We sell entry-level flying toys through supermarkets and want a foldable camera quadcopter drone for first-time pilots.
They will carry it in a coat pocket, film the garden from above, and crash it often.

1. Volume: 100,000 a year.
2. Cost: about 16 euros ex works without the handset, for a shelf price near 50 euros.
3. Folded, it goes into a pouch of 165 x 110 x 55 mm. Ready to fly, it measures at most 320 x 320 mm over the turning rotors, and is no taller than 55 mm.
4. Take-off mass below 180 g, including 5 g of stickers that customers add.
5. It runs on one 3.7 V lithium cell, draws 26 W on average in brisk flight, and flies like that for 0.16 hours on a charge. It must still climb when the cell is down to 3.7 V.
6. The user changes the battery without tools and can't insert it wrongly. The battery charges outside the drone from a Micro-USB plug (6.85 x 1.8 mm).
7. Full HD video, sent to a phone by Wi-Fi and stored on a microSD card (15 x 11 x 1 mm). The view is set by hand from level to at least 50° down.
8. It folds and unfolds by hand, and stays open in flight.
9. Blades give way when they hit something. The user can replace them with a screwdriver and can tell the two directions of rotation apart.
10. It obeys our 2.4 GHz handset, whose stop key must halt all rotors at once.
11. Use is indoors and in calm, dry weather.
12. We mould plastics and assemble by hand. We have no two-material moulding, and the final line has one soldering place, so only a few joints can be made there.

## Design

**What 26 W has to lift**

1. **Rotor size.** I budget 155 g, so each rotor carries 0.155 x 9.81 / 4 = 0.38 N. Rotors of 119 mm (twice 6.6 + 53 mm) need about 1.4 W each in ideal hover. I estimate 4 mN m at 6,200 rpm, which is 2.6 W at the shaft. Rotors of 60 mm, driven directly, need twice that: 21 W at the four shafts in hover alone. No small brushed motor does that from 26 W. With centres 166 mm apart across and 160 mm fore and aft, the large rotors span 285 x 279 mm.

2. **Brushed and geared.** Brushless motors could drive these rotors directly, but each needs a three-phase controller, and the cost aim rules out four. A coreless 8.5 x 20 mm motor needs one transistor. It gives about 0.9 mN m lastingly, too little for direct drive. Through 64:10 teeth at 90% it gives 0.9 x 6.4 x 0.9 = 5.2 mN m, against 4 in hover. For brisk flight I estimate 6,900 rpm, so 4 x (6,900 / 6,200)² = 5.0 mN m, or 3.6 W at each rotor. Teeth, motor and leads lose 2 W more, so the four drives take 22 W; electronics and supply take the other 4. A crown gear of 54 teeth would give only 4.4 mN m. Ten more teeth of module 0.3 would widen the pod by 3 mm, so the module is 0.25 and the gear fits the narrow pod.

**Four arms in one pouch**

3. **Two levels.** On one level, the arms folded end to end need 90.8 + 84.6 = 175 mm of length, and side by side about 144 mm of width. Both miss the pouch. So the front arms sit 21 mm above the rear ones and fold over them. The folded rear hubs end 2.3 mm below the front arms' undersides. The rear arms fold first, because the front legs come to rest behind their elbows.

4. **Motors lie in the arms.** Upright, each pod needs roof, pinion, can and floor: 1 + 3.2 + 20 + 1 = 25.2 mm. A rear pod's top then stands at 25.2 mm, not 14.5. The front arms fold over the rear rotors, so with the same arms the front hubs rise by 10.7 mm, from 45 to 55.7 mm, over the 55 allowed. Lying down, the motor drives a crown gear at right angles, and the arm is 9.2 mm high with a shallow bulge. The motor sets the arm's section; at full throttle, lift puts only 1.6 x 0.38 N x 75 mm = 46 N mm on the hinge.

5. **Hinges that stay open.** Each arm turns on a 5.3 mm post. A 3 mm spigot of the top shell enters the post, and a screw runs through both, so the post is held at both ends. A spring presses an acetal ring, with two 40° ridges, into notches in the arm. The force is 5 N/mm x 2.9 mm = 14.5 N. With friction of 0.15, turning out of a notch takes 14.5 x tan 48.5° x 3.45 = 57 mN m at first. Each notch lies 8° past its stop, so the ramp keeps pressing the arm home with 14.5 x tan 31.5° x 3.45 = 31 mN m.

**A gear mesh without shims**

6. **One carrier** holds the motor and both shaft bushes, so one moulding fixes the mesh. Hover lift (0.38 N) exceeds the teeth's separating force (0.2 N), so the crown gear runs up against its thrust washer. The gear is pressed on against that washer with a 0.08 mm feeler under the shaft's head. No other size enters the end play.

7. **Blades on pivots** swing back when they strike and fold along the arm. One raised pip marks clockwise blades and their arms, two pips the others. To change a blade, the user takes the propeller off by one screw and its top plate by two.

**Battery, body and camera**

8. **A closed pack.** A loose cell on a lead is cheaper, but it can be damaged in a pocket and needs a separate charger. The pack carries its own charger board and slides into a tunnel from the rear. A chamfered edge and a matching rib keep it from entering upside down, and a tongue latches it.

9. **Body in three shells**, 1.2 mm thick. The tunnel is 80 mm long; as one closed piece it would need a long core drawn rearward. Split into lower body and belly cover, it moulds open.

10. **Camera.** It tilts on two 4 mm pins, from level to 60° down. An O-ring of 1 mm cord, squeezed into 0.85 mm on each pin, gives the friction. At full tilt the bezel stays over 1 mm above the floor.

11. **Few joints on the line.** Motors, lights and video board join the flight board by seven keyed plugs. On the line, only two battery leads are soldered. The controller holds each motor under 3 A and stops all four if one is blocked for 0.3 s. Motor leads run inside the arms, round the hinge tubes, then in free loops that allow folding.

**Making**

- Body, arms, arm covers, camera housing and bracket, pack and power button: ABS, injection moulded, with draft. The arms are handed, so each has its own tool.
- Grille and tail lens: polycarbonate, separate mouldings, since two-material tools aren't available.
- Carriers, crown gears and hinge rings: acetal, moulded, for sliding and for press fits. A slide forms the motor's seat.
- Pinions, hubs and hub plates: nylon, moulded. Blades: polypropylene, which bends before it breaks.
- Rotor shafts: cold headed steel, tapped, ground and plated.
- Detent springs: coiled from music wire.
- Flight and pack boards: FR4.
- Bought: motors in two hands, bushes, washers, O-rings, lens module, Wi-Fi board and antenna, lights, plugs, battery connector, 1.2 Ah cell, thermistor, switch, barometer foam, 47 thread-forming screws of one diameter (1.4 mm) in three lengths, and four M1.6 hub screws.

**Assembly**

1. Press bushes into the carrier; add shaft, washer and gear against the feeler. Press the pinion on the motor and the motor into the carrier.
2. Lay each drive in its arm and screw on the cover.
3. Put the O-rings on the bracket's pins, close the camera round them and the lens module, and screw the bracket under the nose.
4. Fit contact block, belly cover, video board, lights and antenna to the lower body.
5. Set arms, rings and springs on the posts. Screw down the flight board, solder the battery leads and push in the plugs.
6. Add foam, grille and tail lens; close the top shell with seven screws from below.
7. Build the propellers, match their pips to the arms and fix each with one screw. Lay connector, cell, board and button in the pack case, screw on its lid and slide the pack in.

Service: blades and pack change from outside. An arm needs the top shell off.

**Check against the brief**

1. Volume: moulded and headed pieces suit 100,000 a year.
2. Cost: not costed; parts, tools and hand assembly must be priced against the 16 euros before release. Brushed motors, moulded gears and one diameter for 47 of the 51 screws serve it.
3. Folded with blades laid back, about 145 x 98 x 46 mm in a pouch of 165 x 110 x 55: met. Open, 285 x 279 x 46 mm against 320 x 320 x 55: met.
4. Mass 155 g, 160 g with stickers, against 180: met on this budget; to be weighed.
5. Flight time: 1.2 Ah x 3.7 V / 26 W = 0.17 h, which uses nearly the whole cell, yet brisk flight fades just below 3.7 V. So 0.16 h isn't shown: the cell's discharge curve at 7 A must be worked out and the flight tested. If it falls short, the pack needs a larger cell. Motors: brisk flight takes 5.0 of the 5.2 mN m that they give lastingly; 4% to spare on estimates proves nothing, so torque and heat are to be tested, and a stronger motor fitted if they fail. Climb: an estimated 7,000 rpm at 3.7 V gives (7,000 / 6,200)² = 1.3 times the weight; to be tested.
6. Battery change by a finger on the latch, keying by a 2.3 mm chamfer: met. Charging: the plug passes the pack's opening of 8.4 x 3.4 mm; the charger is to be tested.
7. Tilt of 60° against 50°, and card slot of 12.4 x 1.8 mm for a card 11 x 1: met. Full HD: the module is rated 1080p; recording to be tested. Video link: to be tested.
8. Folding by hand: 57 mN m / 75 mm = 0.8 N at the pod, met. Holding open: met when new, by 31 mN m against about 8 from the rotor's drive; wear to be tested.
9. Blades: pivots, three screws a propeller and pips meet it; crash life to be tested, also that of arms and hinges.
10. Handset and stop key: they act through firmware; to be tested.
11. Dry use: met; the vents aren't sealed.
12. Single-material mouldings, two soldered leads on the line: met.

Still to test: hover takes over three quarters of the motors' lasting torque, and brisk flight nearly all of it, so motor heat and brush life need testing.

Weak spots I accept: With the gear pushed down, its contact ratio falls from about 1.5 to 1.2. Changing an arm means opening the body. One I don't accept stays open: at 3.7 V full throttle (7,000 rpm) lies little above brisk flight (6,900), so the end of a charge may fly more gently than the brief asks, which a larger cell would mend.

design.py (build123d, millimetres) builds the pieces and their assembly, and ends with product, the parts list, where each made piece names the folder of its shop programs. Its other words: bodies: what moves as one, the first standing still; joins: how the copies of a body hold; joints: a tree, each at 0 in the pose drawn; stops: copies that meet at the end of a range; couples: gears, screws, belts and cables; followers: pushed along until they touch; springs: their two ends; cables: drawn only; order: each copy with the way it comes from, and how far; show: about six seconds of the product at work; limbs: a latch, tab or flap that bends as part of its piece; yearly: how many are made in a year; spec: the ratings, loads, sizes and flows of such a product; drives: what moves each axis; tools: tool points with their payload; balances: it walks, flies, swims or balances. Part 1 of 3:

FILE: design.py
"""Folding camera quadcopter: four geared brushed drives in folding arms, a hand-tilted camera and a slide-in pack."""

from functools import cache
from math import acos, atan, atan2, cos, degrees, exp, hypot, log, pi, radians, sin, sqrt, tan

from build123d import *


# The nose points to -y, so the drone's own left is +x.
DRAFT = 1.0
PIN_DRAFT = 0.6
SHUT_OFF = 3  # the lean of a window's edge, where the mould's halves meet
PILOT_D, CLEAR_D, HEAD_D = 1.1, 1.6, 3.2  # holes for the 1.4 mm thread-forming screws
BOSS_D, TOWER_D = 3.2, 5.2  # a boss takes the thread, a tower sinks the head
SHORT_SCREW, LONG_SCREW, HINGE_SCREW, TIP_ROOM = 4, 6, 12, 0.6
LEAD_IN = 0.3
PIP_D, PIP_H, PIP_PITCH = 0.9, 0.2, 1.5  # one pip marks the arms and blades of hand A, two those of hand B

# Arms: the rotor's place, the pod's top, the heading, and the hinge and elbow measured from the rotor
ROTOR_X, ROTOR_Y = 83, 80
ARMS = {"front": dict(y=-ROTOR_Y, top=35.5, heading=-28, length=74.5, offset=11.4, elbow=69, step=(-44, -58)),
        "rear": dict(y=ROTOR_Y, top=14.5, heading=26, length=71.2, offset=10.4, elbow=66, step=(-60, -49))}
CORNERS = [("front", 1), ("front", -1), ("rear", 1), ("rear", -1)]
ARM_HALF, ARM_H, ARM_WALL, ARM_EDGE = 5.6, 9.2, 1.0, 0.6
ROOT_DROP, ROOT_WALL, STEP_RUN = 0.7, 1.3, 1.2
POD_R, NECK_X, NECK_HALF = 11.6, -14.6, 6.5
DISH_R, DISH_FLOOR_R, DISH_DEPTH, DISH_HOLE_D = 8.2, 4.6, 2.0, 6.0
CUP_R, CUP_DEPTH = 9.85, 13.8
VENT_X, VENT_PITCH, VENT_COUNT, VENT_L, VENT_W, VENT_SLANT = -17, 3.3, 4, 5.4, 1.4, 22
NUB_X, NUB_HALF, NUB_CHAMFER, EAR_HALF, POD_BLEND, PIP_X = 13.4, 3.0, 1.6, 1.9, 4, -11
LEG_IN, LEG_OUT, LEG_HALF, LEG_CHAMFER, LEG_BLEND = 11.6, 16.3, 4.5, 4.0, 2
FOOT_OUT, FOOT_HALF, LEG_WALL = 15.0, 3.7, 1.1
REAR_FOOT_D = 5
COVER_PLAY, COVER_BOSS_H, COVER_RIB = 0.1, 2.2, (1.2, 1.4)
END_SCREW_X, MID_SCREW_X, ELBOW_SCREW = 11.6, -40, 7  # the last from the elbow
# Hinge: the eye turns on a post. The top shell's spigot reaches down into the post, and a screw runs through both, so the post is held at either end
POST_D, EYE_BORE, EYE_TUBE_D, LAND_D, POST_DRAFT = 5.3, 5.5, 7.3, 8.2, 0.5
POST_SPIGOT_D, POST_BORE, POST_SLOT, POST_SEAT = 3.0, 3.2, 1.2, 0.2  # the screw's head lies under the land, so the root is solid
COVER_END = 2.2  # the cover's fork ends this far short of the hinge, so it comes off with the arm in place
LEAD_GAP_AT, LEAD_GAP, LEAD_GAP_TOP = 165, 68, -5  # the leads' way out of the eye
# Detent: a spring presses a greased ring, whose lugs run in the post's slots, into notches in the eye's well; 55 to 65 mN m turn the arm
WELL_D, WELL_Z, RING_D, RING_W, RING_T, RING_LUG = 8.6, -3.3, 8.4, 7.6, 1.2, 1.08
RIDGE, RIDGE_TIP, RIDGE_R, RAMP = 0.8, 0.4, 3.45, 40  # tip and ramp at the ridge's middle radius
RIDGE_FOOT = RIDGE_TIP / 2 + RIDGE / tan(radians(RAMP))
PAST_STOP = 8  # each notch lies past its stop; the lugs' play takes 1.5 of it, and the ramp holds the arm against the stop with 30 mN m
RING_GAP = (RIDGE_FOOT - RIDGE_R * tan(atan(RIDGE_FOOT / RIDGE_R) - radians(PAST_STOP))) * tan(radians(RAMP))
SPRING_D, SPRING_WIRE, SPRING_COILS, SPRING_FREE, SPRING_FITTED = 6.9, 0.7, 2, 7, 4.1  # 5 N a mm, 14.5 N as fitted

# Drive, measured down from the pod's top. It is drawn as it runs: the thrust holds the crown gear up against its washer.
# The gear is pressed on until it stops on the washer, with a feeler under the shaft's head, so no other size enters the end play
END_PLAY = 0.08  # the teeth engage by 0.5; the contact ratio is 1.5, and 1.2 with the gear pushed down
MOTOR_D, MOTOR_L, MOTOR_SHAFT_D, MOTOR_X, MOTOR_Z = 8.5, 20, 1.0, -10.6, -6.1  # coreless 8520 motor
MODULE, PINION_TEETH, CROWN_TEETH, SHIFT, BACKLASH, PRESSURE = 0.25, 10, 64, 0.42, 0.08, 20
ADDENDUM, DEDENDUM = 1.0, 1.4  # in modules
RATIO = CROWN_TEETH / PINION_TEETH
PINION_X, PINION_L = -10.1, 3.2  # a flat anvil presses it on until it meets the shaft's end
CROWN_IN, CROWN_OUT, CROWN_BACK, CROWN_WEB, CROWN_HUB_D = 7.6, 8.6, -9.5, 0.9, 4.2
SHAFT_D, SHAFT_TAIL_D, SHAFT_HEAD_D, SHAFT_FLATS = 1.96, 1.8, 3.4, 2.8
SHAFT_TIP, SHAFT_SHOULDER, SHAFT_TOP, SHAFT_TAP, SHAFT_DRILL, SHAFT_TAP_DRILL = -11.4, -7.2, 6.8, 2.6, 3.2, 1.25
BUSH_BORE, BUSH_D, BUSH_L, BUSH_Z = 2, 4, 2.5, (-7.3, -0.2)
WASHER_D, WASHER_BORE, WASHER_T = 5, 2.2, 0.3
CROWN_FACE, SHAFT_NECK = BUSH_Z[0] - WASHER_T, BUSH_Z[1] + BUSH_L + END_PLAY
BUSH_PRESS, MOTOR_PRESS, PINION_PRESS, KNURL_D = 0.04, 0.08, 0.01, 1.08  # 1% of strain each; the motor shaft's knurl bites on top of it
TUBE_D, CARRIER_R, CARRIER_WALL, SEAT_L, RAIL_END, RAIL_FOOT = 5.8, 9.8, 0.85, 2.2, -24, -3.9

# Propeller, measured up from the pod's top
HUB_PLAN = [(10.3, 2.3), (8.4, 3.7), (0, 4.5)]
HUB_STEM_D, HUB_SKIRT_D, HUB_FOOT, PLATE_INSET = 8, 6.3, -1.5, 0.25
HUB_UNDER, HUB_DECK, HUB_LID, HUB_TOP, HUB_BLOCK, HUB_RIB, HUB_CORE_D = 4.4, 6.0, 8.4, 9.5, 3.2, 1.0, 5.8
HUB_SEAT, HUB_SCREW_D, HUB_SCREW_L, HUB_HEAD_D = 7.8, 1.6, 3, 3.5
BLADE_PIVOT, BLADE_PIN_D, BLADE_ROOT_R, BLADE_ROOT_T, BLADE_TAB = 6.6, 3.0, 3.1, 2.2, 10.8
PIN_FOOT = HUB_DECK - 0.5  # each blade's pin stands in a seat in the hub
BLADE_EDGE, BLADE_CREST = 0.3, 0.7  # an aerofoil: its trailing edge, and where it is thickest, as a share of the chord from there; the nose is round, the tail tapers late so that it fills
BLADE_CAMBER, BLADE_FOLD = 0.125, 90
BLADE_STOPS = (-92.5, 95)  # where a blade meets the hub, swung back and swung ahead
# A blade is drawn level, as it spins; at rest the hinge's play lets its tip droop by 1.5
# along the blade from its hinge: leading and trailing edge across, their heights, and the thickness
BLADE = [(2.4, 2.4, -2.4, 0, 0, 1.6), (5, 3.9, -3.6, 0.2, -0.7, 1.6), (8.5, 5.8, -6.1, 0.7, -2.7, 1.4), (12.5, 6.5, -8.3, 0.9, -4.4, 1.25),
         (17, 6.4, -8.4, 0.8, -4.6, 1.2), (23, 5.9, -7.7, 0.6, -4.3, 1.15), (32, 5.2, -6.5, 0.5, -3.5, 1.1), (43, 4.4, -5.1, 0.4, -2.5, 1.0), (53, 3.6, -3.8, 0.3, -1.5, 0.9)]
PROP_POSE = {("front", 1): (-54, 27, 26), ("front", -1): (27, -1, 9), ("rear", 1): (18, -7, 10), ("rear", -1): (-22, -12, -2)}

# Body. Half of its plan at the seam: each corner's x, y and radius
WALL, SEAM, TRAY_Z, SKIRT_Z, BELLY_Z = 1.2, 32, 24.9, 5.1, 2.3
PLAN = [(0, -80.1, 53), (24.3, -74.5, 19), (28.4, -56.7, 50), (28.4, -32, 80), (18.5, 5, 90), (20, 58.3, 3.8), (0, 59.1, 100)]
# its back: y, height and radius of the crown, then the shoulder crease's x, its softness and the slope beyond it
BACK = [(-84, 36.8, 130, 19, 3, 0.1), (-72, 40.6, 125, 19, 3, 0.25), (-60, 43.4, 125, 19, 3, 0.38), (-48, 45.2, 125, 19.5, 3, 0.32), (-36, 46.0, 125, 19.5, 3, 0.22),
        (-24, 46.0, 120, 18.5, 2.6, 0.3), (-12, 45.5, 110, 16.2, 2, 0.44), (0, 44.7, 105, 14.8, 1.2, 0.52), (12, 43.9, 100, 14.2, 0.6, 0.56), (24, 43.0, 100, 14, 0.4, 0.56),
        (36, 42.1, 100, 14, 0.4, 0.54), (48, 41.1, 100, 14, 0.4, 0.5), (62, 39.9, 100, 14, 0.4, 0.45)]
SHOULDER_R, SHELL_LEAN, TRAY_LEAN, TRAY_R = 2, 2, 6, 2
SKIRT_Y = (2, 12)  # the seam runs down between these
PANEL_X, PANEL_Y, PANEL_R, PANEL_RIBS, GROOVE_W, GROOVE_DEPTH = (1.1, 11.6), (-3, 54.5), 3, 10, 0.45, 0.25
SPONSON = [(14, 21.3), (30, 37.3), (30, 46.5), (19.3, 57.6), (14, 57.6)]
SPONSON_ROOF, ROOF_HEADING, ROOF_SLOPE = (18.7, 28.2, 18.4), 54, 13.5
GRILLE_W, GRILLE_H, FLUTES, FLUTE_PITCH, FLUTE_W, FLUTE_DEPTH = 42.4, 8.6, 26, 1.55, 0.6, 0.35
GRILLE_FLANGE, GRILLE_SEAT, GRILLE_BACK, PLAY = 0.9, 1.85, 2.9, 0.1
GRILLE_STOPS = [(0, -74.65), (15, -72.25), (-15, -72.25)]
BELLY_HALF, BELLY_FRONT, BELLY_R, CHIN_Y, CHIN_RISE = 18.05, -50, 5, -31, 3.6
BAY_HALF, BAY_FRONT, BAY_END, DECK_Z, DECK_HALF, DECK_END = 16.7, -24, 22, 16.8, 14, 57.5
# Behind the bay a narrower tunnel with a flared mouth guides the pack, and walls it off from the rear motors' leads
GUIDE_HALF, GUIDE_WALL, GUIDE_END, FLARE, FLARE_L, BAY_DRAFT = 15.6, 1.0, 56.4, 0.9, 3, 0.7
KEY, KEY_PLAY, HOLD_DOWN = 2.3, 0.5, (10, 0.15)  # the pack's chamfered edge, which a rib in the tunnel's corner follows; two ribs that keep its latch down
BELLY_SCREW, LIP_Y, LIP_H = (18, 30.3), [(-23.85, -16), (12, 20.05)], 1.7
DECK_TOP, FLOOR_Z = DECK_Z + WALL, TRAY_Z + WALL
BELLY_PLAN = [(17.7, CHIN_Y), (17.7, 7), (19.8, 12), (19.8, 27.1), *SPONSON[1:3], (20.4, 56.2), (18.6, 60.2)]
SHELL_SCREWS, TOWER_SEAT, SPIGOT = [(22.6, -61.5), (-22.6, -61.5), (0, 52)], 2.4, 0.8
LENS_HALF, LENS_TOP, LENS_FACE, LENS_FLANGE = 11, 22.9, 59.2, 1.1  # tail lens
LED_D, FRONT_LED, REAR_LED = 3, (9, -67.5, SEAM), (7, 49.5, 20.9)
BOARD_T, BOARD_CORNER, BOARD_AT, BOARD_Z = 1, 1.5, 4, 27  # flight board
# On it, measured from its own origin at y = BOARD_AT
BOARD_HALF, BOARD_Y, BOARD_SCREWS = 14, (-27, 31), [(s * 10.8, y) for y in (-23.8, 27.8) for s in (1, -1)]
BAROMETER, BATTERY_PAD, ANTENNA_PAD = (-4.5, 8), (2.4, -16.6), (-2.5, 26)
# its keyed sockets (Molex Pico-EZmate, pushed home from above): x, y and turn; unturned, the leads leave toward the nose
MOTOR_SOCKETS = {(end, side): (side * 10.4, y, side * 90) for end, y in (("front", -18.6), ("rear", 22.6)) for side in (1, -1)}
LIGHT_SOCKETS, VIDEO_SOCKET = {"front": (-3.6, -23.6, 0), "rear": (3.6, 27.6, 180)}, (4.1, -23.6, 0)
PLUG_PITCH, PLUG_Y, PLUG_H, PLUG_WALL = 1.2, (-2.5, 2), 1.6, 0.45
VIDEO_X, VIDEO_Z, VIDEO_HALF, VIDEO_Y, VIDEO_SCREWS = -1.8, 18, 14.5, (-47.5, -25.5), [(11.5, -44.5), (11.5, -33.5)]
CARD_Y, CARD_SLOT = -38, (12.4, 1.8)  # takes a microSD card, 15 x 11 x 1, which stands 0.9 proud of the flank
BLOCK_HALF, BLOCK_Y, BLOCK_Z, BLOCK_EAR, BLOCK_SCREW = 7, (-30, -24.2), (6.5, 13), 1.2, (10, -27.6)  # contact block
CONTACT_X, CONTACT_T, CONTACT_H, CONTACT_END = 3.5, 0.6, 4, -18.5

# Camera, measured from its tilt axis
CAMERA_AT, TILT = (0, -66, 13.2), 60
BRACKET_TOP = TRAY_Z - CAMERA_AT[2]
CAMERA_HALF, CAMERA_R, CAMERA_CORNER, CAMERA_FRONT, CAMERA_WALL = 13.3, 8, 3.2, 7.6, 1.1
BEZEL_W, BEZEL_H, BEZEL_R, BEZEL_FRONT = 22.8, 13.6, 3, 10
LENS_X, LENS_D, LENS_CONE_D, LENS_TIP = -4.6, 7, 9.6, 9.3  # M7 lens
HOLDER_W, HOLDER_L = 8.4, 2.6
CHEEK_X, CHEEK_RECESS, CHEEK_DIMPLE = (13.6, 19.8), 0.5, (4.8, 2.8)
CHEEK = [(0, -8), (-4.4, -7.6), (-7, -4.4), (-7, 3.8), (-5, 7.2), (-2.2, 8.4), (-2.2, BRACKET_TOP), (5.4, BRACKET_TOP), (5.5, 6.6), (6.8, 3.6), (6.8, -5), (4.6, -7.6)]
BRIDGE_Z, BRIDGE_Y, BRACKET_SCREW_X = 9.6, (-2.2, 6.6), 16.6
TRUNNION_D, TRUNNION_X, ORING_CORD, ORING_X, GLAND_D = 4, 10.2, 1, 11.6, 5.7
CAMERA_SCREWS = [(3.6, 3.6), (3.6, -3.6)]
FLEX_SLOT, FLEX_Y = (6.5, 1.4), -53.5
AERIAL, AERIAL_Y, AERIAL_FEED = (35, 9, 0.2), -60, (4, 2, 1.4)  # the video antenna, a flex dipole (Molex 146153), and its lead's joint

# Pack
PACK_HALF, PACK_Y, PACK_Z, PACK_SEAM, PACK_WALL, PACK_R = 15.1, (-23.95, 66), (3.7, 16.5), 10.2, 1.0, 2
CELL, CELL_AT, CELL_R, CELL_PLAY = (25, 55, 10), (-1.2, 13.1), 1.5, 0.3  # the case leaves it 0.8 to swell
CELL_WALL, CELL_WALL_TOP, CHANNEL_Y, CHANNEL_TOP = 0.95, 8.6, (-11, 26.5), 12  # walls at both its ends, and beside it a channel for the output leads
THERMISTOR, THERMISTOR_AT = (0.5, 6, 3.6), (31, 11.2)  # a film, taped to the cell's flank
GRIPS = [(61.2, 62.4, 0.7), (64.2, 66, 1.5)]  # ribs for the fingers on either side of its tail: from, to and height
PACK_SCREWS, PACK_SEAT = [(s * 10.6, y) for y in (-20.2, 45.4) for s in (1, -1)], 6.4
PACK_BOARD_Z, PACK_BOARD_HALF, PACK_BOARD_Y = 7.6, 13.7, (42.1, 64.7)
LATCH_HALF, LATCH_Y, LATCH_T, LATCH_SLOT, LATCH_LIFT = 6, (42.2, 58), 1.25, 1, 5.2
CATCH_Y, CATCH_H, CATCH_GAP = (52, 56.2, 57.3), 1.2, 0.4
SOCKET_HALF, SOCKET_L = 7, 7
CELL_PAD, OUTPUT_PADS, THERMISTOR_PADS, LAMP_X = (3.6, 45), [(11.7, 51.4), (-11.8, 55.6)], [(3, 54), (5, 54)], -0.6  # on the pack board
USB_X, USB_OPENING = 7.6, (8.4, 3.4)  # Micro-USB B, plug 6.85 x 1.8
BUTTON_X, BUTTON, BUTTON_Y, BUTTON_FLANGE, BUTTON_PROUD = -8.6, (7, 2.8), 64.8, 1.1, 0.6
SWITCH_Y, SWITCH_BODY, SWITCH_REACH, BUTTON_TRAVEL = 60.9, (3.5, 2.9, 1.35), 2.1, 0.2  # EVQ-P7A side-push switch


def slope(angle):
    return tan(radians(angle))


def block(x, y, z):
    """A box between three pairs of limits."""
    return Solid.make_box(*(abs(b - a) for a, b in (x, y, z)), Plane((min(x), min(y), min(z))))


def pin(x, y, z0, z1, d, draft=PIN_DRAFT):
    """An upright round of diameter d at z0, which narrows toward z1 by its draft."""
    base, h = Plane((x, y, z0), z_dir=(0, 0, z1 - z0)), abs(z1 - z0)
    return Solid.make_cone(d / 2, d / 2 - h * slope(draft), h, base) if draft else Solid.make_cylinder(d / 2, h, base)


def rod(a, b, d, d_end=None):
    """A round from point a to point b."""
    way = Vector(b) - Vector(a)
    base = Plane(a, z_dir=way)
    return Solid.make_cone(d / 2, d_end / 2, way.length, base) if d_end else Solid.make_cylinder(d / 2, way.length, base)


def drafted(sketch, z0, z1, draft=DRAFT):
    """A sketch raised or sunk from z0 to z1, narrowing by its draft."""
    solid = Solid.extrude(sketch.faces()[0].translate((0, 0, z0)), (0, 0, z1 - z0))
    sides = [f for f in solid.faces() if f.bounding_box().size.Z > 1e-3]
    return solid.draft(sides, Plane((0, 0, z0), z_dir=(0, 0, z1 - z0)), draft) if draft else solid


def outline(points, r=0, grow=0):
    """A polygon with rounded corners, grown or shrunk."""
    with BuildSketch() as s:
        with BuildLine():
            Polyline(*points, close=True)
        make_face()
        if grow:
            offset(amount=grow, kind=Kind.INTERSECTION)
        if r:
            fillet(s.vertices(), r)
    return s.sketch


def pad(x, y, z0, z1, r=0, draft=DRAFT):
    """A drafted rectangle between limits in x and y."""
    return drafted(outline([(x[0], y[0]), (x[1], y[0]), (x[1], y[1]), (x[0], y[1])], r), z0, z1, draft)


def both(points):
    """A half outline and its mirror image about x = 0."""
    return [*points, *((-p[0], *p[1:]) for p in points[::-1] if p[0])]


def pair(solid):
    return [solid, solid.mirror(Plane.YZ)]


def across(points, half):
    """A side outline in y and z, run across x."""
    return Solid.extrude(Face(Wire.make_polygon([(-half, y, z) for y, z in points])), (2 * half, 0, 0))


def lengthwise(points, y):
    """An outline in x and z, run between two limits in y."""
    return Solid.extrude(Face(Wire.make_polygon([(x, y[0], z) for x, z in points])), (0, y[1] - y[0], 0))


def pips(x, y, z, count):
    """The mark of a hand, in a row along x."""
    return [pin(x + (k - (count - 1) / 2) * PIP_PITCH, y, z - 0.1, z + PIP_H, PIP_D, 15) for k in range(count)]


def polar(r, angle, x=0, y=0):
    return x + r * cos(radians(angle)), y + r * sin(radians(angle))


def arm_place(end, side):
    """From an arm's own coordinates (origin on the pod's top, x outward) to the product's."""
    a = ARMS[end]
    return Location((side * ROTOR_X, a["y"], a["top"]), (0, 0, a["heading"] if side > 0 else 180 - a["heading"]))


def arm_hand(end, side):
    """1 where the hinge lies on the arm's own +y side."""
    return side if end == "front" else -side


def arm_point(end, side, x, y, z):
    return (arm_place(end, side) * Pos(x, y * arm_hand(end, side), z)).position


def hinge_at(end, side=1):
    return arm_point(end, side, -ARMS[end]["length"], ARMS[end]["offset"], 0)


def fold_angle(end):
    """Folded, a left arm lies along the body."""
    return (90 if end == "front" else -90) - ARMS[end]["heading"]


def arm_window(end):
    """The plan that a left arm's root sweeps, at the window's wide end; its two edges are the fold's stops."""
    hinge, elbow = hinge_at(end), arm_point(end, 1, -ARMS[end]["elbow"], 0, 0)
    folded = hinge + (elbow - hinge).rotate(Axis.Z, fold_angle(end)) * 2
    with BuildSketch() as s:
        add(outline([(p.X, p.Y) for p in (hinge, elbow, arm_point(end, 1, -45, 0, 0), folded)]))
        offset(amount=ARM_HALF + 0.35)
    return s.sketch


# The body's skin


@cache
def plan(inset=0.0):
    """The body's plan at the seam."""
    corners = both(PLAN)
    with BuildSketch() as s:
        add(outline([c[:2] for c in corners]))
        for x, y, r in corners:
            fillet(s.vertices().sort_by_distance((x, y, 0))[0], r)
        if inset:
            offset(amount=-inset)
    return s.sketch


def flanks(wall=0.0):
    """The top shell's side walls as a solid."""
    return drafted(plan(wall - (SEAM - 1) * slope(SHELL_LEAN)), 1, 50, SHELL_LEAN)


def tray(wall=0.0):
    """The nose below the seam as a solid."""
    with BuildPart() as p:
        add(drafted(plan(wall - (1 + wall) * slope(TRAY_LEAN)), SEAM + 1 + wall, TRAY_Z + wall, TRAY_LEAN))
        fillet(p.edges().group_by(Axis.Z)[0], TRAY_R - wall)
    return p.part


@cache
def back(drop=0.0):
    """All that lies under the crowned back and its two shoulder facets."""
    xs = [0, 4, 8, 11, 12.5, 13.3, 14, 14.7, 15.5, 17, 20, 24, 28, 33]
    xs = [-x for x in xs[:0:-1]] + xs
    sections = []
    for y, top, radius, crease, soft, fall in BACK:
        curve = [Vector(x, y, top - drop - x * x / 2 / radius - fall * soft * sum(log(1 + exp((s * x - crease) / soft)) for s in (1, -1))) for x in xs]
        feet = [curve[-1], Vector(xs[-1], y, -2), Vector(xs[0], y, -2), curve[0]]
        sections.append(Wire([Edge.make_spline(curve, parameters=xs), *(Edge.make_line(a, b) for a, b in zip(feet, feet[1:]))]))
    return Solid.make_loft(sections)


@cache
def canopy(wall=0.0):
    """The top shell's outer body, or with a wall the room in it."""
    with BuildPart() as p:
        add(flanks(wall))
        add(back(wall * 1.1), mode=Mode.INTERSECT)
        fillet([e for e in p.edges() if e.bounding_box().min.Z > SEAM - 3], SHOULDER_R - wall)
        roof = Plane(SPONSON_ROOF, z_dir=(*polar(slope(ROOF_SLOPE), ROOF_HEADING - 90), 1)).offset(-wall)
        sponson = drafted(outline(SPONSON, 2 - wall, -wall), SKIRT_Z - 1, 26, 1.5).split(roof, Keep.BOTTOM)
        add(pair(sponson))
    return p.part


def under_seam(half=45, reach=100):
    """All that lies below the top shell's rim."""
    return across([(-reach, -10), (-reach, SEAM), (SKIRT_Y[0], SEAM), (SKIRT_Y[1], SKIRT_Z), (reach, SKIRT_Z), (reach, -10)], half)


def grille_window(grow=0.0):
    with BuildPart() as p:
        with BuildSketch(Plane.XZ.offset(69)):
            with Locations((0, SEAM)):
                SlotOverall(GRILLE_W + 2 * grow, GRILLE_H + 2 * grow)
        extrude(amount=13)
    return p.part


def shell_notches():
    """The top shell's openings for the four arms, the pack and the tail lens."""
    root_top = {end: a["top"] - ROOT_DROP + 0.3 for end, a in ARMS.items()}
    rear = drafted(arm_window("rear"), SKIRT_Z - 0.5, root_top["rear"], SHUT_OFF)
    front = drafted(arm_window("front"), SEAM - 0.5, root_top["front"], SHUT_OFF)
    return [*pair(front), *pair(rear), pad((-BAY_HALF - 0.4, BAY_HALF + 0.4), (54, 64), SKIRT_Z - 0.5, DECK_Z, draft=SHUT_OFF),
            pad((-LENS_HALF - 0.5, LENS_HALF + 0.5), (55, 63), DECK_Z - 1, LENS_TOP + PLAY, draft=SHUT_OFF)]


def post_levels(end):
    """The floor of the eye's well and of the post's bore, the post's top, and the seat of its screw."""
    well = ARMS[end]["top"] + WELL_Z
    return well, well + RING_GAP + RING_T + SPRING_FITTED - 0.2, ARMS[end]["top"] - ARM_H - POST_SEAT


def spring_levels(end):
    """The two ends of a detent spring: on the ring, and under the top shell's ribs."""
    foot = post_levels(end)[0] + RING_GAP + RING_T
    return foot, foot + SPRING_FITTED


def hinge_post(end, foot):
    """A left hinge post on the land that carries the arm, and the stepped hole of its screw. Its upper half guides the spring, is slotted for the ring's lugs and takes the top shell's spigot."""
    (x, y, _), (well, top, seat), land = hinge_at(end), post_levels(end), ARMS[end]["top"] - ARM_H
    with BuildPart() as p:
        add([pin(x, y, land, top, POST_D, POST_DRAFT), pin(x, y, foot, land, LAND_D), pin(x, y, land, land + LEAD_IN + 0.1, POST_D + 2 * LEAD_IN, 45)])
        add([pin(x, y, well, top + 1, POST_BORE, -POST_DRAFT), pin(x, y, top + 0.1, top - 2 * LEAD_IN, POST_BORE + 2 * LEAD_IN + 0.3, 45),
             pad((x - POST_D, x + POST_D), (y - POST_SLOT / 2, y + POST_SLOT / 2), well, top + 1, draft=-POST_DRAFT)], mode=Mode.SUBTRACT)
    return p.part, sunk_hole(x, y, seat - 4, seat, well)


def sunk_hole(x, y, mouth, seat, end):
    """A counterbore from mouth to seat, and the clearance hole on to end."""
    way = 1 if end > seat else -1
    return [pin(x, y, seat, mouth, HEAD_D - 0.2, -PIN_DRAFT), pin(x, y, seat - way * 0.5, end + way * 0.5, CLEAR_D, 0)]


def pilot(x, y, mouth, tip):
    """The blind hole for a thread-forming screw whose tip ends at tip."""
    way = 1 if tip > mouth else -1
    return pin(x, y, mouth - way * 0.2, tip + way * TIP_ROOM, PILOT_D, 0)


# Body pieces


def panel_grooves():
    """The two ribbed panels on the tail: a sunk field with ribs standing in it."""
    (x0, x1), (y0, y1) = PANEL_X, PANEL_Y
    pitch = (x1 - x0 - GROOVE_W) / PANEL_RIBS
    with BuildSketch() as field:
        add(outline([(x0, y0), (x1, y0), (x1, y1), (x0, y1)]))
        fillet(field.vertices().group_by(Axis.X)[-1], PANEL_R)
    with BuildSketch() as ribs:
        with Locations(((x0 + x1) / 2, (y0 + y1) / 2)):
            with GridLocations(pitch, 0, PANEL_RIBS, 1):
                Rectangle(pitch - GROOVE_W, y1 - y0)
        add(offset(field.sketch, 0.01 - GROOVE_W, mode=Mode.PRIVATE), mode=Mode.INTERSECT)
    with BuildPart() as p:
        with BuildSketch(Plane.XY.offset(SEAM)):
            add(field.sketch)
            add(ribs.sketch, mode=Mode.SUBTRACT)
            mirror(about=Plane.YZ)
        extrude(amount=16)
        add(back(GROOVE_DEPTH), mode=Mode.SUBTRACT)
    return p.part


@cache
def make_top_shell():
    bosses, holes = [], []
    for end in ARMS:
        foot, seat = post_levels(end)[0], spring_levels(end)[1]
        for side in (1, -1):  # each hinge's spigot finds its post before the crossed ribs meet the detent spring
            (x, y, _), r = hinge_at(end, side), SPRING_D / 2
            bosses.append(pin(x, y, foot + 0.2, foot + 14, POST_SPIGOT_D, -POST_DRAFT) + pin(x, y, foot + 0.2, foot, POST_SPIGOT_D, 45))
            bosses += [pad((x - dx, x + dx), (y - dy, y + dy), seat, foot + 14, draft=-PIN_DRAFT) for dx, dy in ((r, 0.6), (0.6, r))]
            holes.append(pilot(x, y, foot, foot + 14))
    for x, y in SHELL_SCREWS:
        bosses.append(pin(x, y, SEAM - SPIGOT, SEAM + 14, BOSS_D, -PIN_DRAFT))
        holes.append(pilot(x, y, SEAM - SPIGOT, SEAM + 14))
    with BuildPart() as p:
        add(canopy())
        add([canopy(WALL), under_seam()], mode=Mode.SUBTRACT)
        add([*shell_notches(), grille_window()], mode=Mode.SUBTRACT)
        add([b & canopy(WALL / 2) for b in bosses])
        add([h & canopy(WALL) for h in holes], mode=Mode.SUBTRACT)
        add(panel_grooves(), mode=Mode.SUBTRACT)
    return p.part


def belly(wall=0.0):
    """The box under the nose with its rising chin, or with a wall the room in it."""
    half, top = BELLY_HALF - wall, TRAY_Z + 0.6 + 2 * wall
    with BuildPart() as p:
        add(pad((-half, half), (BELLY_FRONT + wall, BAY_END + 10 + 2 * wall), top, SKIRT_Z + wall, BELLY_R - wall))
        add(across([(CHIN_Y, SKIRT_Z + wall), (BELLY_FRONT - 1, SKIRT_Z + CHIN_RISE + wall), (BELLY_FRONT - 1, 0), (CHIN_Y, 0)], 20), mode=Mode.SUBTRACT)
    return p.part


def bay():
    return pad((-BAY_HALF, BAY_HALF), (BAY_FRONT, BAY_END - 1.8), SKIRT_Z - 0.5, DECK_Z, draft=BAY_DRAFT)


def guide_plan(grow=0.0, front=BAY_FRONT + 1):
    """The pack's way, flared at its mouth."""
    half = GUIDE_HALF + grow
    return outline(both([(half, front), (half, GUIDE_END - FLARE_L), (half + FLARE, GUIDE_END), (half + FLARE, GUIDE_END + 8)]))


def behind(y, floor=SKIRT_Z):
    """All that lies under the deck's top and behind a face that leans forward from its foot at y."""
    return across([(y - (z - SKIRT_Z) * slope(SHUT_OFF), z) for z in (DECK_TOP + 1, floor)] + [(100, floor), (100, DECK_TOP + 1)], 60)


def tunnel():
    """The pack's guide, with the ears that the belly cover's rear screws go into."""
    x, y = BELLY_SCREW
    with BuildPart() as p:
        add(drafted(guide_plan(GUIDE_WALL, BAY_END - 1.5), SKIRT_Z, DECK_TOP, BAY_DRAFT))
        add(behind(GUIDE_END - 0.1, 0), mode=Mode.SUBTRACT)
        add(pair(pad((GUIDE_HALF - 1, x + BOSS_D / 2), (y - BOSS_D / 2, y + BOSS_D / 2), SKIRT_Z, SKIRT_Z + SHORT_SCREW - 0.4, 1.2)))
        add(pair(pin(x, y, SKIRT_Z - 1, SKIRT_Z + SHORT_SCREW, PILOT_D, 0)), mode=Mode.SUBTRACT)
    return p.part


def key_corner(grow, y):
    """What lies beyond the pack's chamfered edge, or with grow beyond a face that far outside it."""
    x, z, reach = PACK_HALF + grow, PACK_Z[1], 0.7
    return lengthwise([(x - KEY - reach, z + reach), (x + reach, z + reach), (x + reach, z - KEY - reach)], y)


def tub(wall):
    """The room over the chin and over the deck."""
    return belly(wall) - pad((-20, 20), (BAY_FRONT - wall - 0.15, 70), SKIRT_Z - 1, DECK_Z + wall, draft=BAY_DRAFT)


def over_seam(half=45, reach=100):
    """All that lies above the lower body's rim, which runs down to the deck inside the top shell's skirt."""
    y0, y1 = (y - PLAY for y in SKIRT_Y)
    return across([(-reach, SEAM), (y0, SEAM), (y0 + (y1 - y0) * (SEAM - DECK_TOP) / (SEAM - SKIRT_Z), DECK_TOP), (reach, DECK_TOP), (reach, 70), (-reach, 70)], half)


def tower_holes(x, y):
    """The stepped hole of a shell screw, up to the spigot of the top shell."""
    return sunk_hole(x, y, (FLOOR_Z if y < 0 else DECK_TOP) - 2, SEAM - SPIGOT - TOWER_SEAT, SEAM - SPIGOT)


def block_notch():
    return pad((-BLOCK_HALF - 0.8, BLOCK_HALF + 0.8), (BAY_FRONT - 3, CONTACT_END + 1), DECK_TOP + 1, SKIRT_Z + WALL, draft=SHUT_OFF)


def front_windows():
    return pair(drafted(arm_window("front"), SEAM + 0.5, FLOOR_Z, SHUT_OFF))


def card_slot(reach=22):
    return block((-reach, -VIDEO_HALF), (CARD_Y - CARD_SLOT[0] / 2, CARD_Y + CARD_SLOT[0] / 2), (VIDEO_Z + BOARD_T, VIDEO_Z + BOARD_T + CARD_SLOT[1]))


def led_cradle(x, y, z, floor):
    """A rib with a round notch, in which a lamp is glued."""
    with BuildPart() as p:
        add(pad((x - 2.8, x + 2.8), (y - 0.7, y + 0.7), floor - 0.2, z))
        add(rod((x, y - 1, z), (x, y + 1, z), LED_D + 0.04), mode=Mode.SUBTRACT)
    return p.part


@cache
def make_lower_body():
    post, post_hole = hinge_post("front", FLOOR_Z - 0.2)
    with BuildPart() as p:
        add(tray())
        add(belly())
        add(over_seam(), mode=Mode.SUBTRACT)
        add([behind(BAY_END, 0), tray(WALL), tub(WALL)], mode=Mode.SUBTRACT)
        add(tunnel())
        add([bay(), drafted(guide_plan(), SKIRT_Z - 0.5, DECK_Z, BAY_DRAFT)], mode=Mode.SUBTRACT)
        add([*front_windows(), grille_window(), block_notch(), card_slot()], mode=Mode.SUBTRACT)
        # The deck runs on to the tail, with the pack's key, two ramped ribs over its latch and lightening holes
        add(block((-DECK_HALF, DECK_HALF), (GUIDE_END - 2, DECK_END), (DECK_Z, DECK_TOP)))
        add(key_corner(KEY_PLAY, (BAY_END, GUIDE_END - 1)) & drafted(guide_plan(GUIDE_WALL / 2), SKIRT_Z, DECK_TOP, BAY_DRAFT))
        rib = across([(LATCH_Y[0], DECK_Z + 0.1), (LATCH_Y[0] + 2, DECK_Z - HOLD_DOWN[1]), (GUIDE_END - 3, DECK_Z - HOLD_DOWN[1]), (GUIDE_END - 1, DECK_Z + 0.1)], 0.6)
        add(pair(rib.translate((HOLD_DOWN[0], 0, 0))))
        with BuildSketch(Plane.XY.offset(DECK_Z)):
            with Locations((0, 2), (0, 35)):
                with GridLocations(11, 10, 2, 2):
                    Circle(3)
        extrude(amount=WALL, mode=Mode.SUBTRACT)
        # Hinge posts and the towers of the shell's screws
        add(pair(post))
        add([h for hole in post_hole for h in pair(hole)], mode=Mode.SUBTRACT)
        for x, y in SHELL_SCREWS:
            foot = FLOOR_Z if y < 0 else DECK_TOP
            add(pin(x, y, SEAM, foot - 0.2, TOWER_D + 0.2, -PIN_DRAFT))
            add([*tower_holes(x, y), pin(x, y, SEAM - SPIGOT, SEAM + 1, BOSS_D + 0.3, -10)], mode=Mode.SUBTRACT)
        # Bosses for the two boards and the contact block
        add([pin(x, BOARD_AT + y, BOARD_Z, DECK_TOP - 0.2, BOSS_D, -PIN_DRAFT) for x, y in BOARD_SCREWS])
        add([pilot(x, BOARD_AT + y, BOARD_Z, BOARD_Z + BOARD_T - SHORT_SCREW) for x, y in BOARD_SCREWS], mode=Mode.SUBTRACT)
        add([pin(VIDEO_X + s * x, y, VIDEO_Z, SKIRT_Z, BOSS_D, -PIN_DRAFT) & belly(WALL / 2) for x, y in VIDEO_SCREWS for s in (1, -1)])
        add([pilot(VIDEO_X + x, y, VIDEO_Z, VIDEO_Z + BOARD_T - SHORT_SCREW) for x, y in VIDEO_SCREWS], mode=Mode.SUBTRACT)
        add(pair(pad((BLOCK_SCREW[0] - 1.6, BLOCK_SCREW[0] + 1.6), (BLOCK_SCREW[1] - 1.7, BAY_FRONT - 0.6), SKIRT_Z + 1, BLOCK_Z[1] - BLOCK_EAR, 0.8)))
        add(pair(pin(*BLOCK_SCREW, SKIRT_Z - 1, BLOCK_Z[1], PILOT_D, 0)), mode=Mode.SUBTRACT)
        # Cradles for the lights, and stops behind the grille and the tail lens
        add([*pair(led_cradle(FRONT_LED[0], FRONT_LED[1] - 2.2, FRONT_LED[2], FLOOR_Z)), *pair(led_cradle(REAR_LED[0], REAR_LED[1] + 2.2, REAR_LED[2], DECK_TOP))])
        add([pin(x, y, FLOOR_Z - 0.2, SEAM + 1, 2) for x, y in GRILLE_STOPS])
        add(pad((-LENS_HALF, LENS_HALF), (DECK_END - LENS_FLANGE - 1.1, DECK_END - LENS_FLANGE), DECK_TOP - 0.2, DECK_TOP + 1.3))
        # Holes for the camera bracket's screws and its flex, and the chin's vents
        add(pair(pin(BRACKET_SCREW_X, CAMERA_AT[1], TRAY_Z - 1, FLOOR_Z + 1, CLEAR_D, 0)), mode=Mode.SUBTRACT)
        with BuildSketch(Plane.XY.offset(TRAY_Z - 0.5)):
            with Locations((LENS_X, FLEX_Y)):
                RectangleRounded(FLEX_SLOT[0] + 1.5, 3, 0.8)
        extrude(amount=2 * WALL, mode=Mode.SUBTRACT)
        with BuildSketch(Plane.XY.offset(SKIRT_Z)):
            with Locations((0, -40)):
                with GridLocations(3.4, 0, 5, 1):
                    SlotOverall(11, 1.5, rotation=90)
        extrude(amount=CHIN_RISE + 2, mode=Mode.SUBTRACT)
    return p.part


def belly_pockets():
    """The room in the belly cover, and the pack's way through it."""
    floor = BELLY_Z + WALL
    return [drafted(outline(both(BELLY_PLAN), 0.8, -WALL), SKIRT_Z + 0.1, floor, 3), drafted(guide_plan(front=BAY_FRONT), SKIRT_Z + LIP_H + 0.1, floor, 0.5)]


def belly_holes():
    """The stepped holes of the belly cover's two left screws."""
    return [sunk_hole(*at, BELLY_Z - 1, SKIRT_Z - WALL, SKIRT_Z) for at in (BLOCK_SCREW, BELLY_SCREW)]


@cache
def make_belly_cover():
    floor, (room, way) = BELLY_Z + WALL, belly_pockets()
    post, post_hole = hinge_post("rear", floor - 0.2)
    with BuildPart() as p:
        add(drafted(outline(both(BELLY_PLAN), 2), SKIRT_Z, BELLY_Z, 3))
        fillet(p.edges().group_by(Axis.Z)[0], 1.2)
        add(room, mode=Mode.SUBTRACT)
        # Rails guide the pack from the mouth to its contacts; four lips on them enter the bay's corners and set the cover square
        add(drafted(guide_plan(GUIDE_WALL + 0.3, BAY_FRONT + 0.1), floor - 0.2, SKIRT_Z) & block((-20, 20), (BAY_FRONT, GUIDE_END + 2.4), (0, SKIRT_Z)))
        add([lip for y in LIP_Y for lip in pair(pad((GUIDE_HALF - 1, BAY_HALF - PLAY), y, SKIRT_Z, SKIRT_Z + LIP_H))])
        # Posts of the rear hinges, and the towers of its four screws
        add([*pair(post), *(tower for at in (BLOCK_SCREW, BELLY_SCREW) for tower in pair(pin(*at, floor - 0.2, SKIRT_Z, TOWER_D)))])
        add(way, mode=Mode.SUBTRACT)
        add([h for holes in (post_hole, *belly_holes()) for hole in holes for h in pair(hole)], mode=Mode.SUBTRACT)
        # The window of the pack's latch, and vents
        with BuildSketch(Plane.XY.offset(BELLY_Z)):
            with Locations((0, CATCH_Y[2] + CATCH_GAP)):
                RectangleRounded(2 * LATCH_HALF + 1, 13, 0.8, align=(Align.CENTER, Align.MAX))
            with Locations((0, 10)):
                with GridLocations(4, 24, 5, 2):
                    SlotOverall(18, 1.5, rotation=90)
        extrude(amount=WALL, mode=Mode.SUBTRACT)
    return p.part


def nose(inset):
    """The nose's face, leaning back above and below the seam."""
    return drafted(plan(inset), SEAM, SEAM + 7, SHELL_LEAN) + drafted(plan(inset), SEAM, SEAM - 7, TRAY_LEAN)


def nose_column(inset, z=(SEAM - 8, SEAM + 8)):
    return drafted(plan(inset), *z, 0)


@cache
def make_grille():
    with BuildPart() as flutes:
        with Locations((0, -76, SEAM)):
            with GridLocations(FLUTE_PITCH, 0, FLUTES, 1):
                Box(FLUTE_W, 12, GRILLE_H + 1)
        add(nose(PLAY + FLUTE_DEPTH), mode=Mode.SUBTRACT)
    with BuildPart() as p:
        add(grille_window(-PLAY) & nose(PLAY))
        add(flutes.part, mode=Mode.SUBTRACT)
        add(grille_window(GRILLE_FLANGE) & nose_column(GRILLE_SEAT))
        add(nose_column(GRILLE_BACK), mode=Mode.SUBTRACT)
    return p.part


@cache
def make_tail_lens():
    """The window of the two red lights, held by its flange between deck and top shell"""
    with BuildPart() as p:
        add(block((-LENS_HALF - 1.5, LENS_HALF + 1.5), (DECK_END - LENS_FLANGE + PLAY, DECK_END + PLAY), (DECK_TOP, LENS_TOP + 1)))
        with BuildSketch(Plane.XZ.offset(-DECK_END - PLAY)):
            with Locations((0, (DECK_Z + LENS_TOP) / 2)):
                RectangleRounded(2 * LENS_HALF, LENS_TOP - DECK_Z, 0.5)
        extrude(amount=DECK_END + PLAY - LENS_FACE)
    return p.part


# Arms. Each is built with its hinge on +y; its opposite number is the mirror image.


def arm_plan(end, inset=0.0):
    """The plan of pod, neck, bar and dog-leg at the rim."""
    a, r, half = ARMS[end], POD_R - inset, ARM_HALF - inset
    neck = (NECK_X + inset, NECK_HALF - inset * 0.75)
    touch = degrees(atan2(neck[1], neck[0]) - acos(r / hypot(*neck)))
    elbow, eye = (-a["elbow"], 0), (-a["length"], a["offset"])
    way = degrees(atan2(eye[1], eye[0] - elbow[0]))
    with BuildSketch() as s:
        with BuildLine():
            ThreePointArc(polar(r, -touch), (r, 0), polar(r, touch))
            Polyline(polar(r, touch), neck, (neck[0], half), (elbow[0] + half / slope(way / 2), half), polar(half, way - 90, *eye))
            ThreePointArc(*(polar(half, way + k, *eye) for k in (-90, 0, 90)))
            Line(polar(half, way + 90, *eye), polar(half, way + 90, *elbow))
            ThreePointArc(*(polar(half, k, *elbow) for k in (way + 90, way / 2 + 180, 270)))
            Polyline((elbow[0], -half), (neck[0], -half), (neck[0], -neck[1]), polar(r, -touch))
        make_face()
    return s.sketch


def arm_outline(end):
    """The plan with the leg's shoulder or the rear pod's nub, blended into the pod."""
    reach, half, r = (LEG_OUT, LEG_HALF, 0.9) if end == "front" else (NUB_X, NUB_HALF, 1.2)
    with BuildSketch() as s:
        add(arm_plan(end))
        add(outline([(POD_R - 3, -half), (reach, -half), (reach, half), (POD_R - 3, half)] if end == "front" else [(POD_R - 3, -2 * half), (reach, -half + 1), (reach, half - 1), (POD_R - 3, 2 * half)]))
        fillet([v for v in s.vertices() if POD_R / 2 < v.X < reach - 1], POD_BLEND)
        fillet(s.vertices().group_by(Axis.X)[-1], r)
    return s.sketch


def root_step(end, z, drop):
    """All that lies above the lowered root, which ends in a slanted ramp."""
    sections = []
    for y in (-20, 20):
        x = sum(ARMS[end]["step"]) / 2 + y * (ARMS[end]["step"][1] - ARMS[end]["step"][0]) / (2 * ARM_HALF)
        sections.append(Wire.make_polygon([(x - 70, y, z - drop), (x, y, z - drop), (x + 4 * STEP_RUN, y, z + 3 * drop), (x - 70, y, z + 3 * drop)]))
    return Solid.make_loft(sections, ruled=True)


def dish(drop=0.0):
    return Solid.make_cone(DISH_FLOOR_R, 2 * DISH_R - DISH_FLOOR_R, 2 * DISH_DEPTH, Plane((0, 0, -DISH_DEPTH - drop)))


@cache
def arm_room(end, wall=ARM_WALL):
    """The room in an arm shell."""
    with BuildPart() as p:
        add(drafted(arm_plan(end, wall), -ARM_H, -wall))
        fillet(p.edges().group_by(Axis.Z)[-1], 0.3)
        add([root_step(end, -wall, ROOT_DROP + (ROOT_WALL - ARM_WALL) * wall).translate((wall, 0, 0)), dish(wall)], mode=Mode.SUBTRACT)
        if end == "front":  # the channel down the leg's inner side
            web, flange = FOOT_OUT - wall * LEG_WALL, FOOT_HALF - wall * LEG_WALL
            add(pad((POD_R - 2.5, web), (-flange, flange), -ARMS[end]["top"] - 0.1, -2.2 - wall, 0.6, PIN_DRAFT))
    return p.part


def arm_screws(end):
    """Each cover screw's x, and the level under its head."""
    sunk = -ARM_H + COVER_BOSS_H - ARM_WALL
    return [(END_SCREW_X, -ARM_H), (MID_SCREW_X, sunk), (ELBOW_SCREW - ARMS[end]["elbow"], sunk)]


def arm_notches(end):
    """The gap for the leads in the eye's wall; a rear pod also has one for the cover's ear."""
    eye = (-ARMS[end]["length"], ARMS[end]["offset"])
    wedge = [polar(r, LEAD_GAP_AT + s * LEAD_GAP / 2, *eye) for r, s in ((4, -1), (9, -1), (9, 1), (4, 1))]
    notches = [drafted(outline(wedge), -ARM_H - 0.5, LEAD_GAP_TOP, SHUT_OFF)]
    if end == "rear":
        notches.append(block((POD_R - 3, NUB_X + 1), (-EAR_HALF - COVER_PLAY, EAR_HALF + COVER_PLAY), (-ARM_H - 0.5, -ARM_H + ARM_WALL)))
    return notches


def eye_bore(end):
    """With a lead-in that clears the chamfer at the post's root."""
    eye = (-ARMS[end]["length"], ARMS[end]["offset"])
    return pin(*eye, -ARM_H, WELL_Z, EYE_BORE) + pin(*eye, -ARM_H, 2 * LEAD_IN - ARM_H, EYE_BORE + 2 * LEAD_IN, 45)

def leg():
    """A front leg, tapering to its foot, with a fillet into the pod's underside."""
    def section(z, out, half, inner, r):
        return outline([(inner, -half), (out, -half), (out, half), (inner, half)], r).wire().translate((0, 0, z))

    foot, inner = -ARMS["front"]["top"], LEG_IN - 0.3
    with BuildPart() as p:
        with BuildSketch(Plane.XZ):
            with Locations((inner - LEG_BLEND + 0.1, -ARM_H - LEG_BLEND)):
                Rectangle(LEG_BLEND + 1, LEG_BLEND, align=Align.MIN)
                Circle(LEG_BLEND - 0.1, mode=Mode.SUBTRACT)
        extrude(amount=LEG_HALF - 0.3, both=True)
        add(pin(0, 0, -ARM_H, -2 * ARM_H, 2 * (POD_R - ARM_WALL), -DRAFT), mode=Mode.SUBTRACT)
        add(Solid.make_loft([section(-ARM_H, LEG_OUT, LEG_HALF, inner, 0.9), section(foot, FOOT_OUT, FOOT_HALF, LEG_IN + 0.1, 0.9)], ruled=True))
    return p.part


def detent_ridges(at, angle, z, d):
    """Two opposite ridges that hang from the level z, out to a diameter; their ramps run radially, so they bear along their whole length."""
    sections = [Wire.make_polygon([(r, s * y * r / RIDGE_R, h) for s, y, h in ((-1, RIDGE_FOOT, 0), (-1, RIDGE_TIP / 2, -RIDGE), (1, RIDGE_TIP / 2, -RIDGE), (1, RIDGE_FOOT, 0))])
                for r in (POST_D / 2 - 0.5, d / 2 + 0.5)]
    ridge = Solid.make_loft(sections, ruled=True) & pin(0, 0, 0, -2 * RIDGE, d)
    return [ridge.rotate(Axis.Z, angle + k).translate((*at, z)) for k in (0, 180)]


@cache
def arm_shell(end, marks):
    a = ARMS[end]
    eye, inner = (-a["length"], a["offset"]), -ARM_H + ARM_WALL
    with BuildPart() as p:
        add(drafted(arm_outline(end), -ARM_H, 0))
        fillet(p.edges().group_by(Axis.Z)[-1], ARM_EDGE)
        add([root_step(end, 0, ROOT_DROP), dish()], mode=Mode.SUBTRACT)
        reach, drop = (LEG_OUT, LEG_CHAMFER) if end == "front" else (NUB_X, NUB_CHAMFER)
        split(bisect_by=Plane((reach, 0, -drop), z_dir=(1, 0, 1.15)), keep=Keep.BOTTOM)
        add([*pips(PIP_X, 0, 0, marks), *([leg()] if end == "front" else [])])
        add(arm_room(end), mode=Mode.SUBTRACT)
        add(arm_notches(end), mode=Mode.SUBTRACT)
        # The eye's tube and well, the motor's end stop and the screw bosses
        add([pin(*eye, -ARM_H, WELL_Z, EYE_TUBE_D, -POST_DRAFT), pin(*eye, LEAD_GAP_TOP, -ROOT_DROP - 0.5, WELL_D + 2 * ARM_WALL - 0.1, -PIN_DRAFT)])
        add(pin(*eye, WELL_Z, 0, WELL_D, -PIN_DRAFT), mode=Mode.SUBTRACT)
        if end == "front":
            add(pad((END_SCREW_X, FOOT_OUT - 0.8), (-1.1, 1.1), -2.6, inner))
        add(pad((MOTOR_X - MOTOR_L - 1.2, MOTOR_X - MOTOR_L - 0.2), (-3, 3), -0.5, MOTOR_Z + 2.4))
        for x, seat in arm_screws(end):
            add(pin(x, 0, seat + ARM_WALL, 0, BOSS_D - 0.2, -PIN_DRAFT) & arm_room(end, ARM_WALL / 2))
            add(pilot(x, 0, seat + ARM_WALL, -ROOT_DROP - ROOT_WALL - TIP_ROOM), mode=Mode.SUBTRACT)
        add([eye_bore(end), pin(0, 0, -4, 0, DISH_HOLE_D, 0)], mode=Mode.SUBTRACT)
        # Detent notches for the open and the folded arm
        heading = a["heading"] if end == "front" else -a["heading"]
        add([notch for k in (90 - heading + PAST_STOP, -PAST_STOP) for notch in detent_ridges(eye, k, WELL_Z, WELL_D)], mode=Mode.SUBTRACT)
        with BuildSketch(Plane.XY.offset(-2 * ARM_WALL)):
            with Locations(*((VENT_X - k * VENT_PITCH, 0) for k in range(VENT_COUNT))):
                SlotOverall(VENT_L, VENT_W, rotation=90 + VENT_SLANT)
        extrude(amount=3 * ARM_WALL, mode=Mode.SUBTRACT)
    return p.part


def cover_pockets():
    """The rooms in an arm cover for the motor, the carrier's ring and the crown gear."""
    return [rod((MOTOR_X - MOTOR_L - 0.2, 0, MOTOR_Z), (-6, 0, MOTOR_Z), MOTOR_D + 0.1), rod((MOTOR_X - SEAT_L - PLAY, 0, MOTOR_Z), (-6, 0, MOTOR_Z), MOTOR_D + 1.8),
            pin(0, 0, -ARM_H + ARM_WALL + 0.1, -CUP_DEPTH + ARM_WALL, 2 * (CUP_R - ARM_WALL) + 0.1, 1.5)]


@cache
def arm_cover(end):
    a, top = ARMS[end], -ARM_H + ARM_WALL
    seat_end, motor_end = MOTOR_X - SEAT_L - PLAY, MOTOR_X - MOTOR_L - 0.2
    with BuildPart() as p:
        with BuildSketch(Plane.XY.offset(-ARM_H)):
            add(arm_plan(end, ARM_WALL + COVER_PLAY))
            with Locations((END_SCREW_X - 1.2, 0)):
                SlotOverall(6, 2 * EAR_HALF)
            with Locations(Location((-a["length"], a["offset"]), degrees(atan2(a["offset"], a["elbow"] - a["length"])))):  # the fork at the eye
                Circle(EYE_TUBE_D / 2 + 2 * COVER_PLAY, mode=Mode.SUBTRACT)
                with Locations((-COVER_END, 0)):
                    Rectangle(2 * ARM_HALF, 2 * ARM_HALF, align=(Align.MIN, Align.CENTER), mode=Mode.SUBTRACT)
        extrude(amount=ARM_WALL)
        add(pin(0, 0, -ARM_H, -CUP_DEPTH, 2 * CUP_R, 1.5))
        fillet(p.edges().group_by(Axis.Z)[0], 0.8)
        if end == "rear":
            add(pin(0, 0, -CUP_DEPTH, -a["top"], REAR_FOOT_D, 20))
        # The belly that cradles the motor and the carrier's ring
        below = block((-40, 0), (-8, 8), (-15, -ARM_H))
        add([rod((x0, 0, MOTOR_Z), (-7, 0, MOTOR_Z), d + 2 * ARM_WALL) & below for x0, d in ((motor_end - ARM_WALL, MOTOR_D), (seat_end - ARM_WALL, MOTOR_D + 1.8))])
        add(cover_pockets(), mode=Mode.SUBTRACT)
        # Ribs behind the motor and along both edges, which lap into the shell
        edge, (rib, rise) = ARM_HALF - ARM_WALL - COVER_PLAY - 0.05, COVER_RIB
        ribs = [(5 - a["elbow"], edge - rib), (5 - a["elbow"], edge), (motor_end, edge)]
        add(drafted(outline([(motor_end - rib, edge - rib), *ribs, *((x, -y) for x, y in ribs[::-1]), (motor_end - rib, rib - edge)], 0.5), top - 0.1, top + rise))
        with BuildSketch(Plane.XY.offset(-CUP_DEPTH)):
            with Locations(*((VENT_X - 1 - k * VENT_PITCH, 0) for k in range(VENT_COUNT))):
                SlotOverall(3.6, VENT_W, rotation=90)
        extrude(amount=CUP_DEPTH + MOTOR_Z, mode=Mode.SUBTRACT)
        for x, seat in arm_screws(end):
            if seat > -ARM_H:
                add(pin(x, 0, top - 0.1, seat + ARM_WALL, TOWER_D - 0.2))
            add(sunk_hole(x, 0, -ARM_H - 1, seat, seat + ARM_WALL)[seat == -ARM_H:], mode=Mode.SUBTRACT)
    return p.part


def mirrored(part):
    with BuildPart() as p:
        add(part)
        mirror(about=Plane.XZ, mode=Mode.REPLACE)
    return p.part


def make_front_left_arm():
    return arm_shell("front", 1)


def make_front_right_arm():
    return mirrored(arm_shell("front", 2))


def make_rear_left_arm():
    return mirrored(arm_shell("rear", 2))


def make_rear_right_arm():
    return arm_shell("rear", 1)


def make_front_left_cover():
    return arm_cover("front")


def make_front_right_cover():
    return mirrored(arm_cover("front"))


def make_rear_left_cover():
    return mirrored(arm_cover("rear"))


def make_rear_right_cover():
    return arm_cover("rear")


@cache
def make_hinge_ring():
    """Its two lugs slide in the post's slots, and its two ridges drop into the arm's notches"""
    with BuildPart() as p:
        with BuildSketch():
            Circle(RING_D / 2)
            Rectangle(RING_W, RING_D, mode=Mode.INTERSECT)
        extrude(amount=RING_T)
        add(detent_ridges((0, 0), 90, 0, RING_D - 0.1))
        with BuildSketch(Plane.XY.offset(-1)):
            Circle(POST_D / 2 + 0.05)
            Rectangle(RING_D, RING_LUG, mode=Mode.SUBTRACT)
            Circle(POST_BORE / 2 + 0.1)
        extrude(amount=RING_T + 2, mode=Mode.SUBTRACT)
    return p.part


@cache
def make_detent_spring():
    return make_sleeve(SPRING_D - 2 * SPRING_WIRE, SPRING_D, SPRING_FITTED)


# Drive


def motor_seat(past=0.0):
    """The carrier's bore for the motor, which opens out along the rails, and the hole that the pinion passes."""
    ring_end, d = MOTOR_X - SEAT_L, MOTOR_D - MOTOR_PRESS
    far = RAIL_END - 1 - past
    return [rod((ring_end, 0, MOTOR_Z), (MOTOR_X, 0, MOTOR_Z), d), rod((ring_end, 0, MOTOR_Z), (far, 0, MOTOR_Z), d, d + 2 * (ring_end - far) * slope(PIN_DRAFT)),
            rod((MOTOR_X, 0, MOTOR_Z), (-CARRIER_R + CARRIER_WALL + 0.5, 0, MOTOR_Z), 4.2)]


@cache
def make_carrier():
    """Holds the motor square to the rotor shaft's bushes. Each bush is shut in between its shoulder and the rotor, the motor by the arm's end stop"""
    top, foot, ring_d = -DISH_DEPTH - ARM_WALL, -ARM_H + ARM_WALL, MOTOR_D + 1.6
    with BuildPart() as p:
        add([pin(0, 0, MOTOR_Z, z, 2 * CARRIER_R) for z in (top, foot)])
        add(rod((MOTOR_X - SEAT_L, 0, MOTOR_Z), (MOTOR_X + 0.9, 0, MOTOR_Z), ring_d))
        add(rod((MOTOR_X, 0, MOTOR_Z), (-7, 0, MOTOR_Z), ring_d) & block((-12, 0), (-4.5, 4.5), (foot, top)))
        with BuildSketch(Plane.XY.offset(RAIL_FOOT)):
            with Locations(*(((RAIL_END + MOTOR_X) / 2, s * 3.3) for s in (1, -1))):
                Rectangle(MOTOR_X - RAIL_END, 2.2)
        extrude(amount=-RAIL_FOOT - ARM_WALL - 0.08)
        add(pin(0, 0, foot - 0.1, top - CARRIER_WALL, 2 * (CARRIER_R - CARRIER_WALL)), mode=Mode.SUBTRACT)
        add([pin(0, 0, top - CARRIER_WALL / 2, z, TUBE_D + 0.1) for z in (BUSH_Z[1] + BUSH_L - PLAY, BUSH_Z[0] + PLAY)])
        add(motor_seat(), mode=Mode.SUBTRACT)
        with BuildSketch(Plane.XZ):
            seat, mouth, (low, high) = (BUSH_D - BUSH_PRESS) / 2, BUSH_D / 2 + 0.3, BUSH_Z
            Polygon((0, low), (mouth, low), (seat, low + 0.4), (seat, low + BUSH_L), (1.55, low + BUSH_L), (1.5, top), (1.55, high), (seat, high),
                    (seat, high + BUSH_L - 0.4), (mouth, high + BUSH_L), (0, high + BUSH_L), align=None)
        revolve(axis=Axis.Z, mode=Mode.SUBTRACT)
    return p.part


def pinion_half_angle(r):
    """Half the angle of a pinion tooth at a radius; the flank is radial under the base circle."""
    involute = lambda a: tan(a) - a
    base = MODULE * PINION_TEETH / 2 * cos(radians(PRESSURE))
    return (pi / 2 + 2 * SHIFT * slope(PRESSURE)) / PINION_TEETH + involute(radians(PRESSURE)) - involute(acos(min(base / r, 1)))
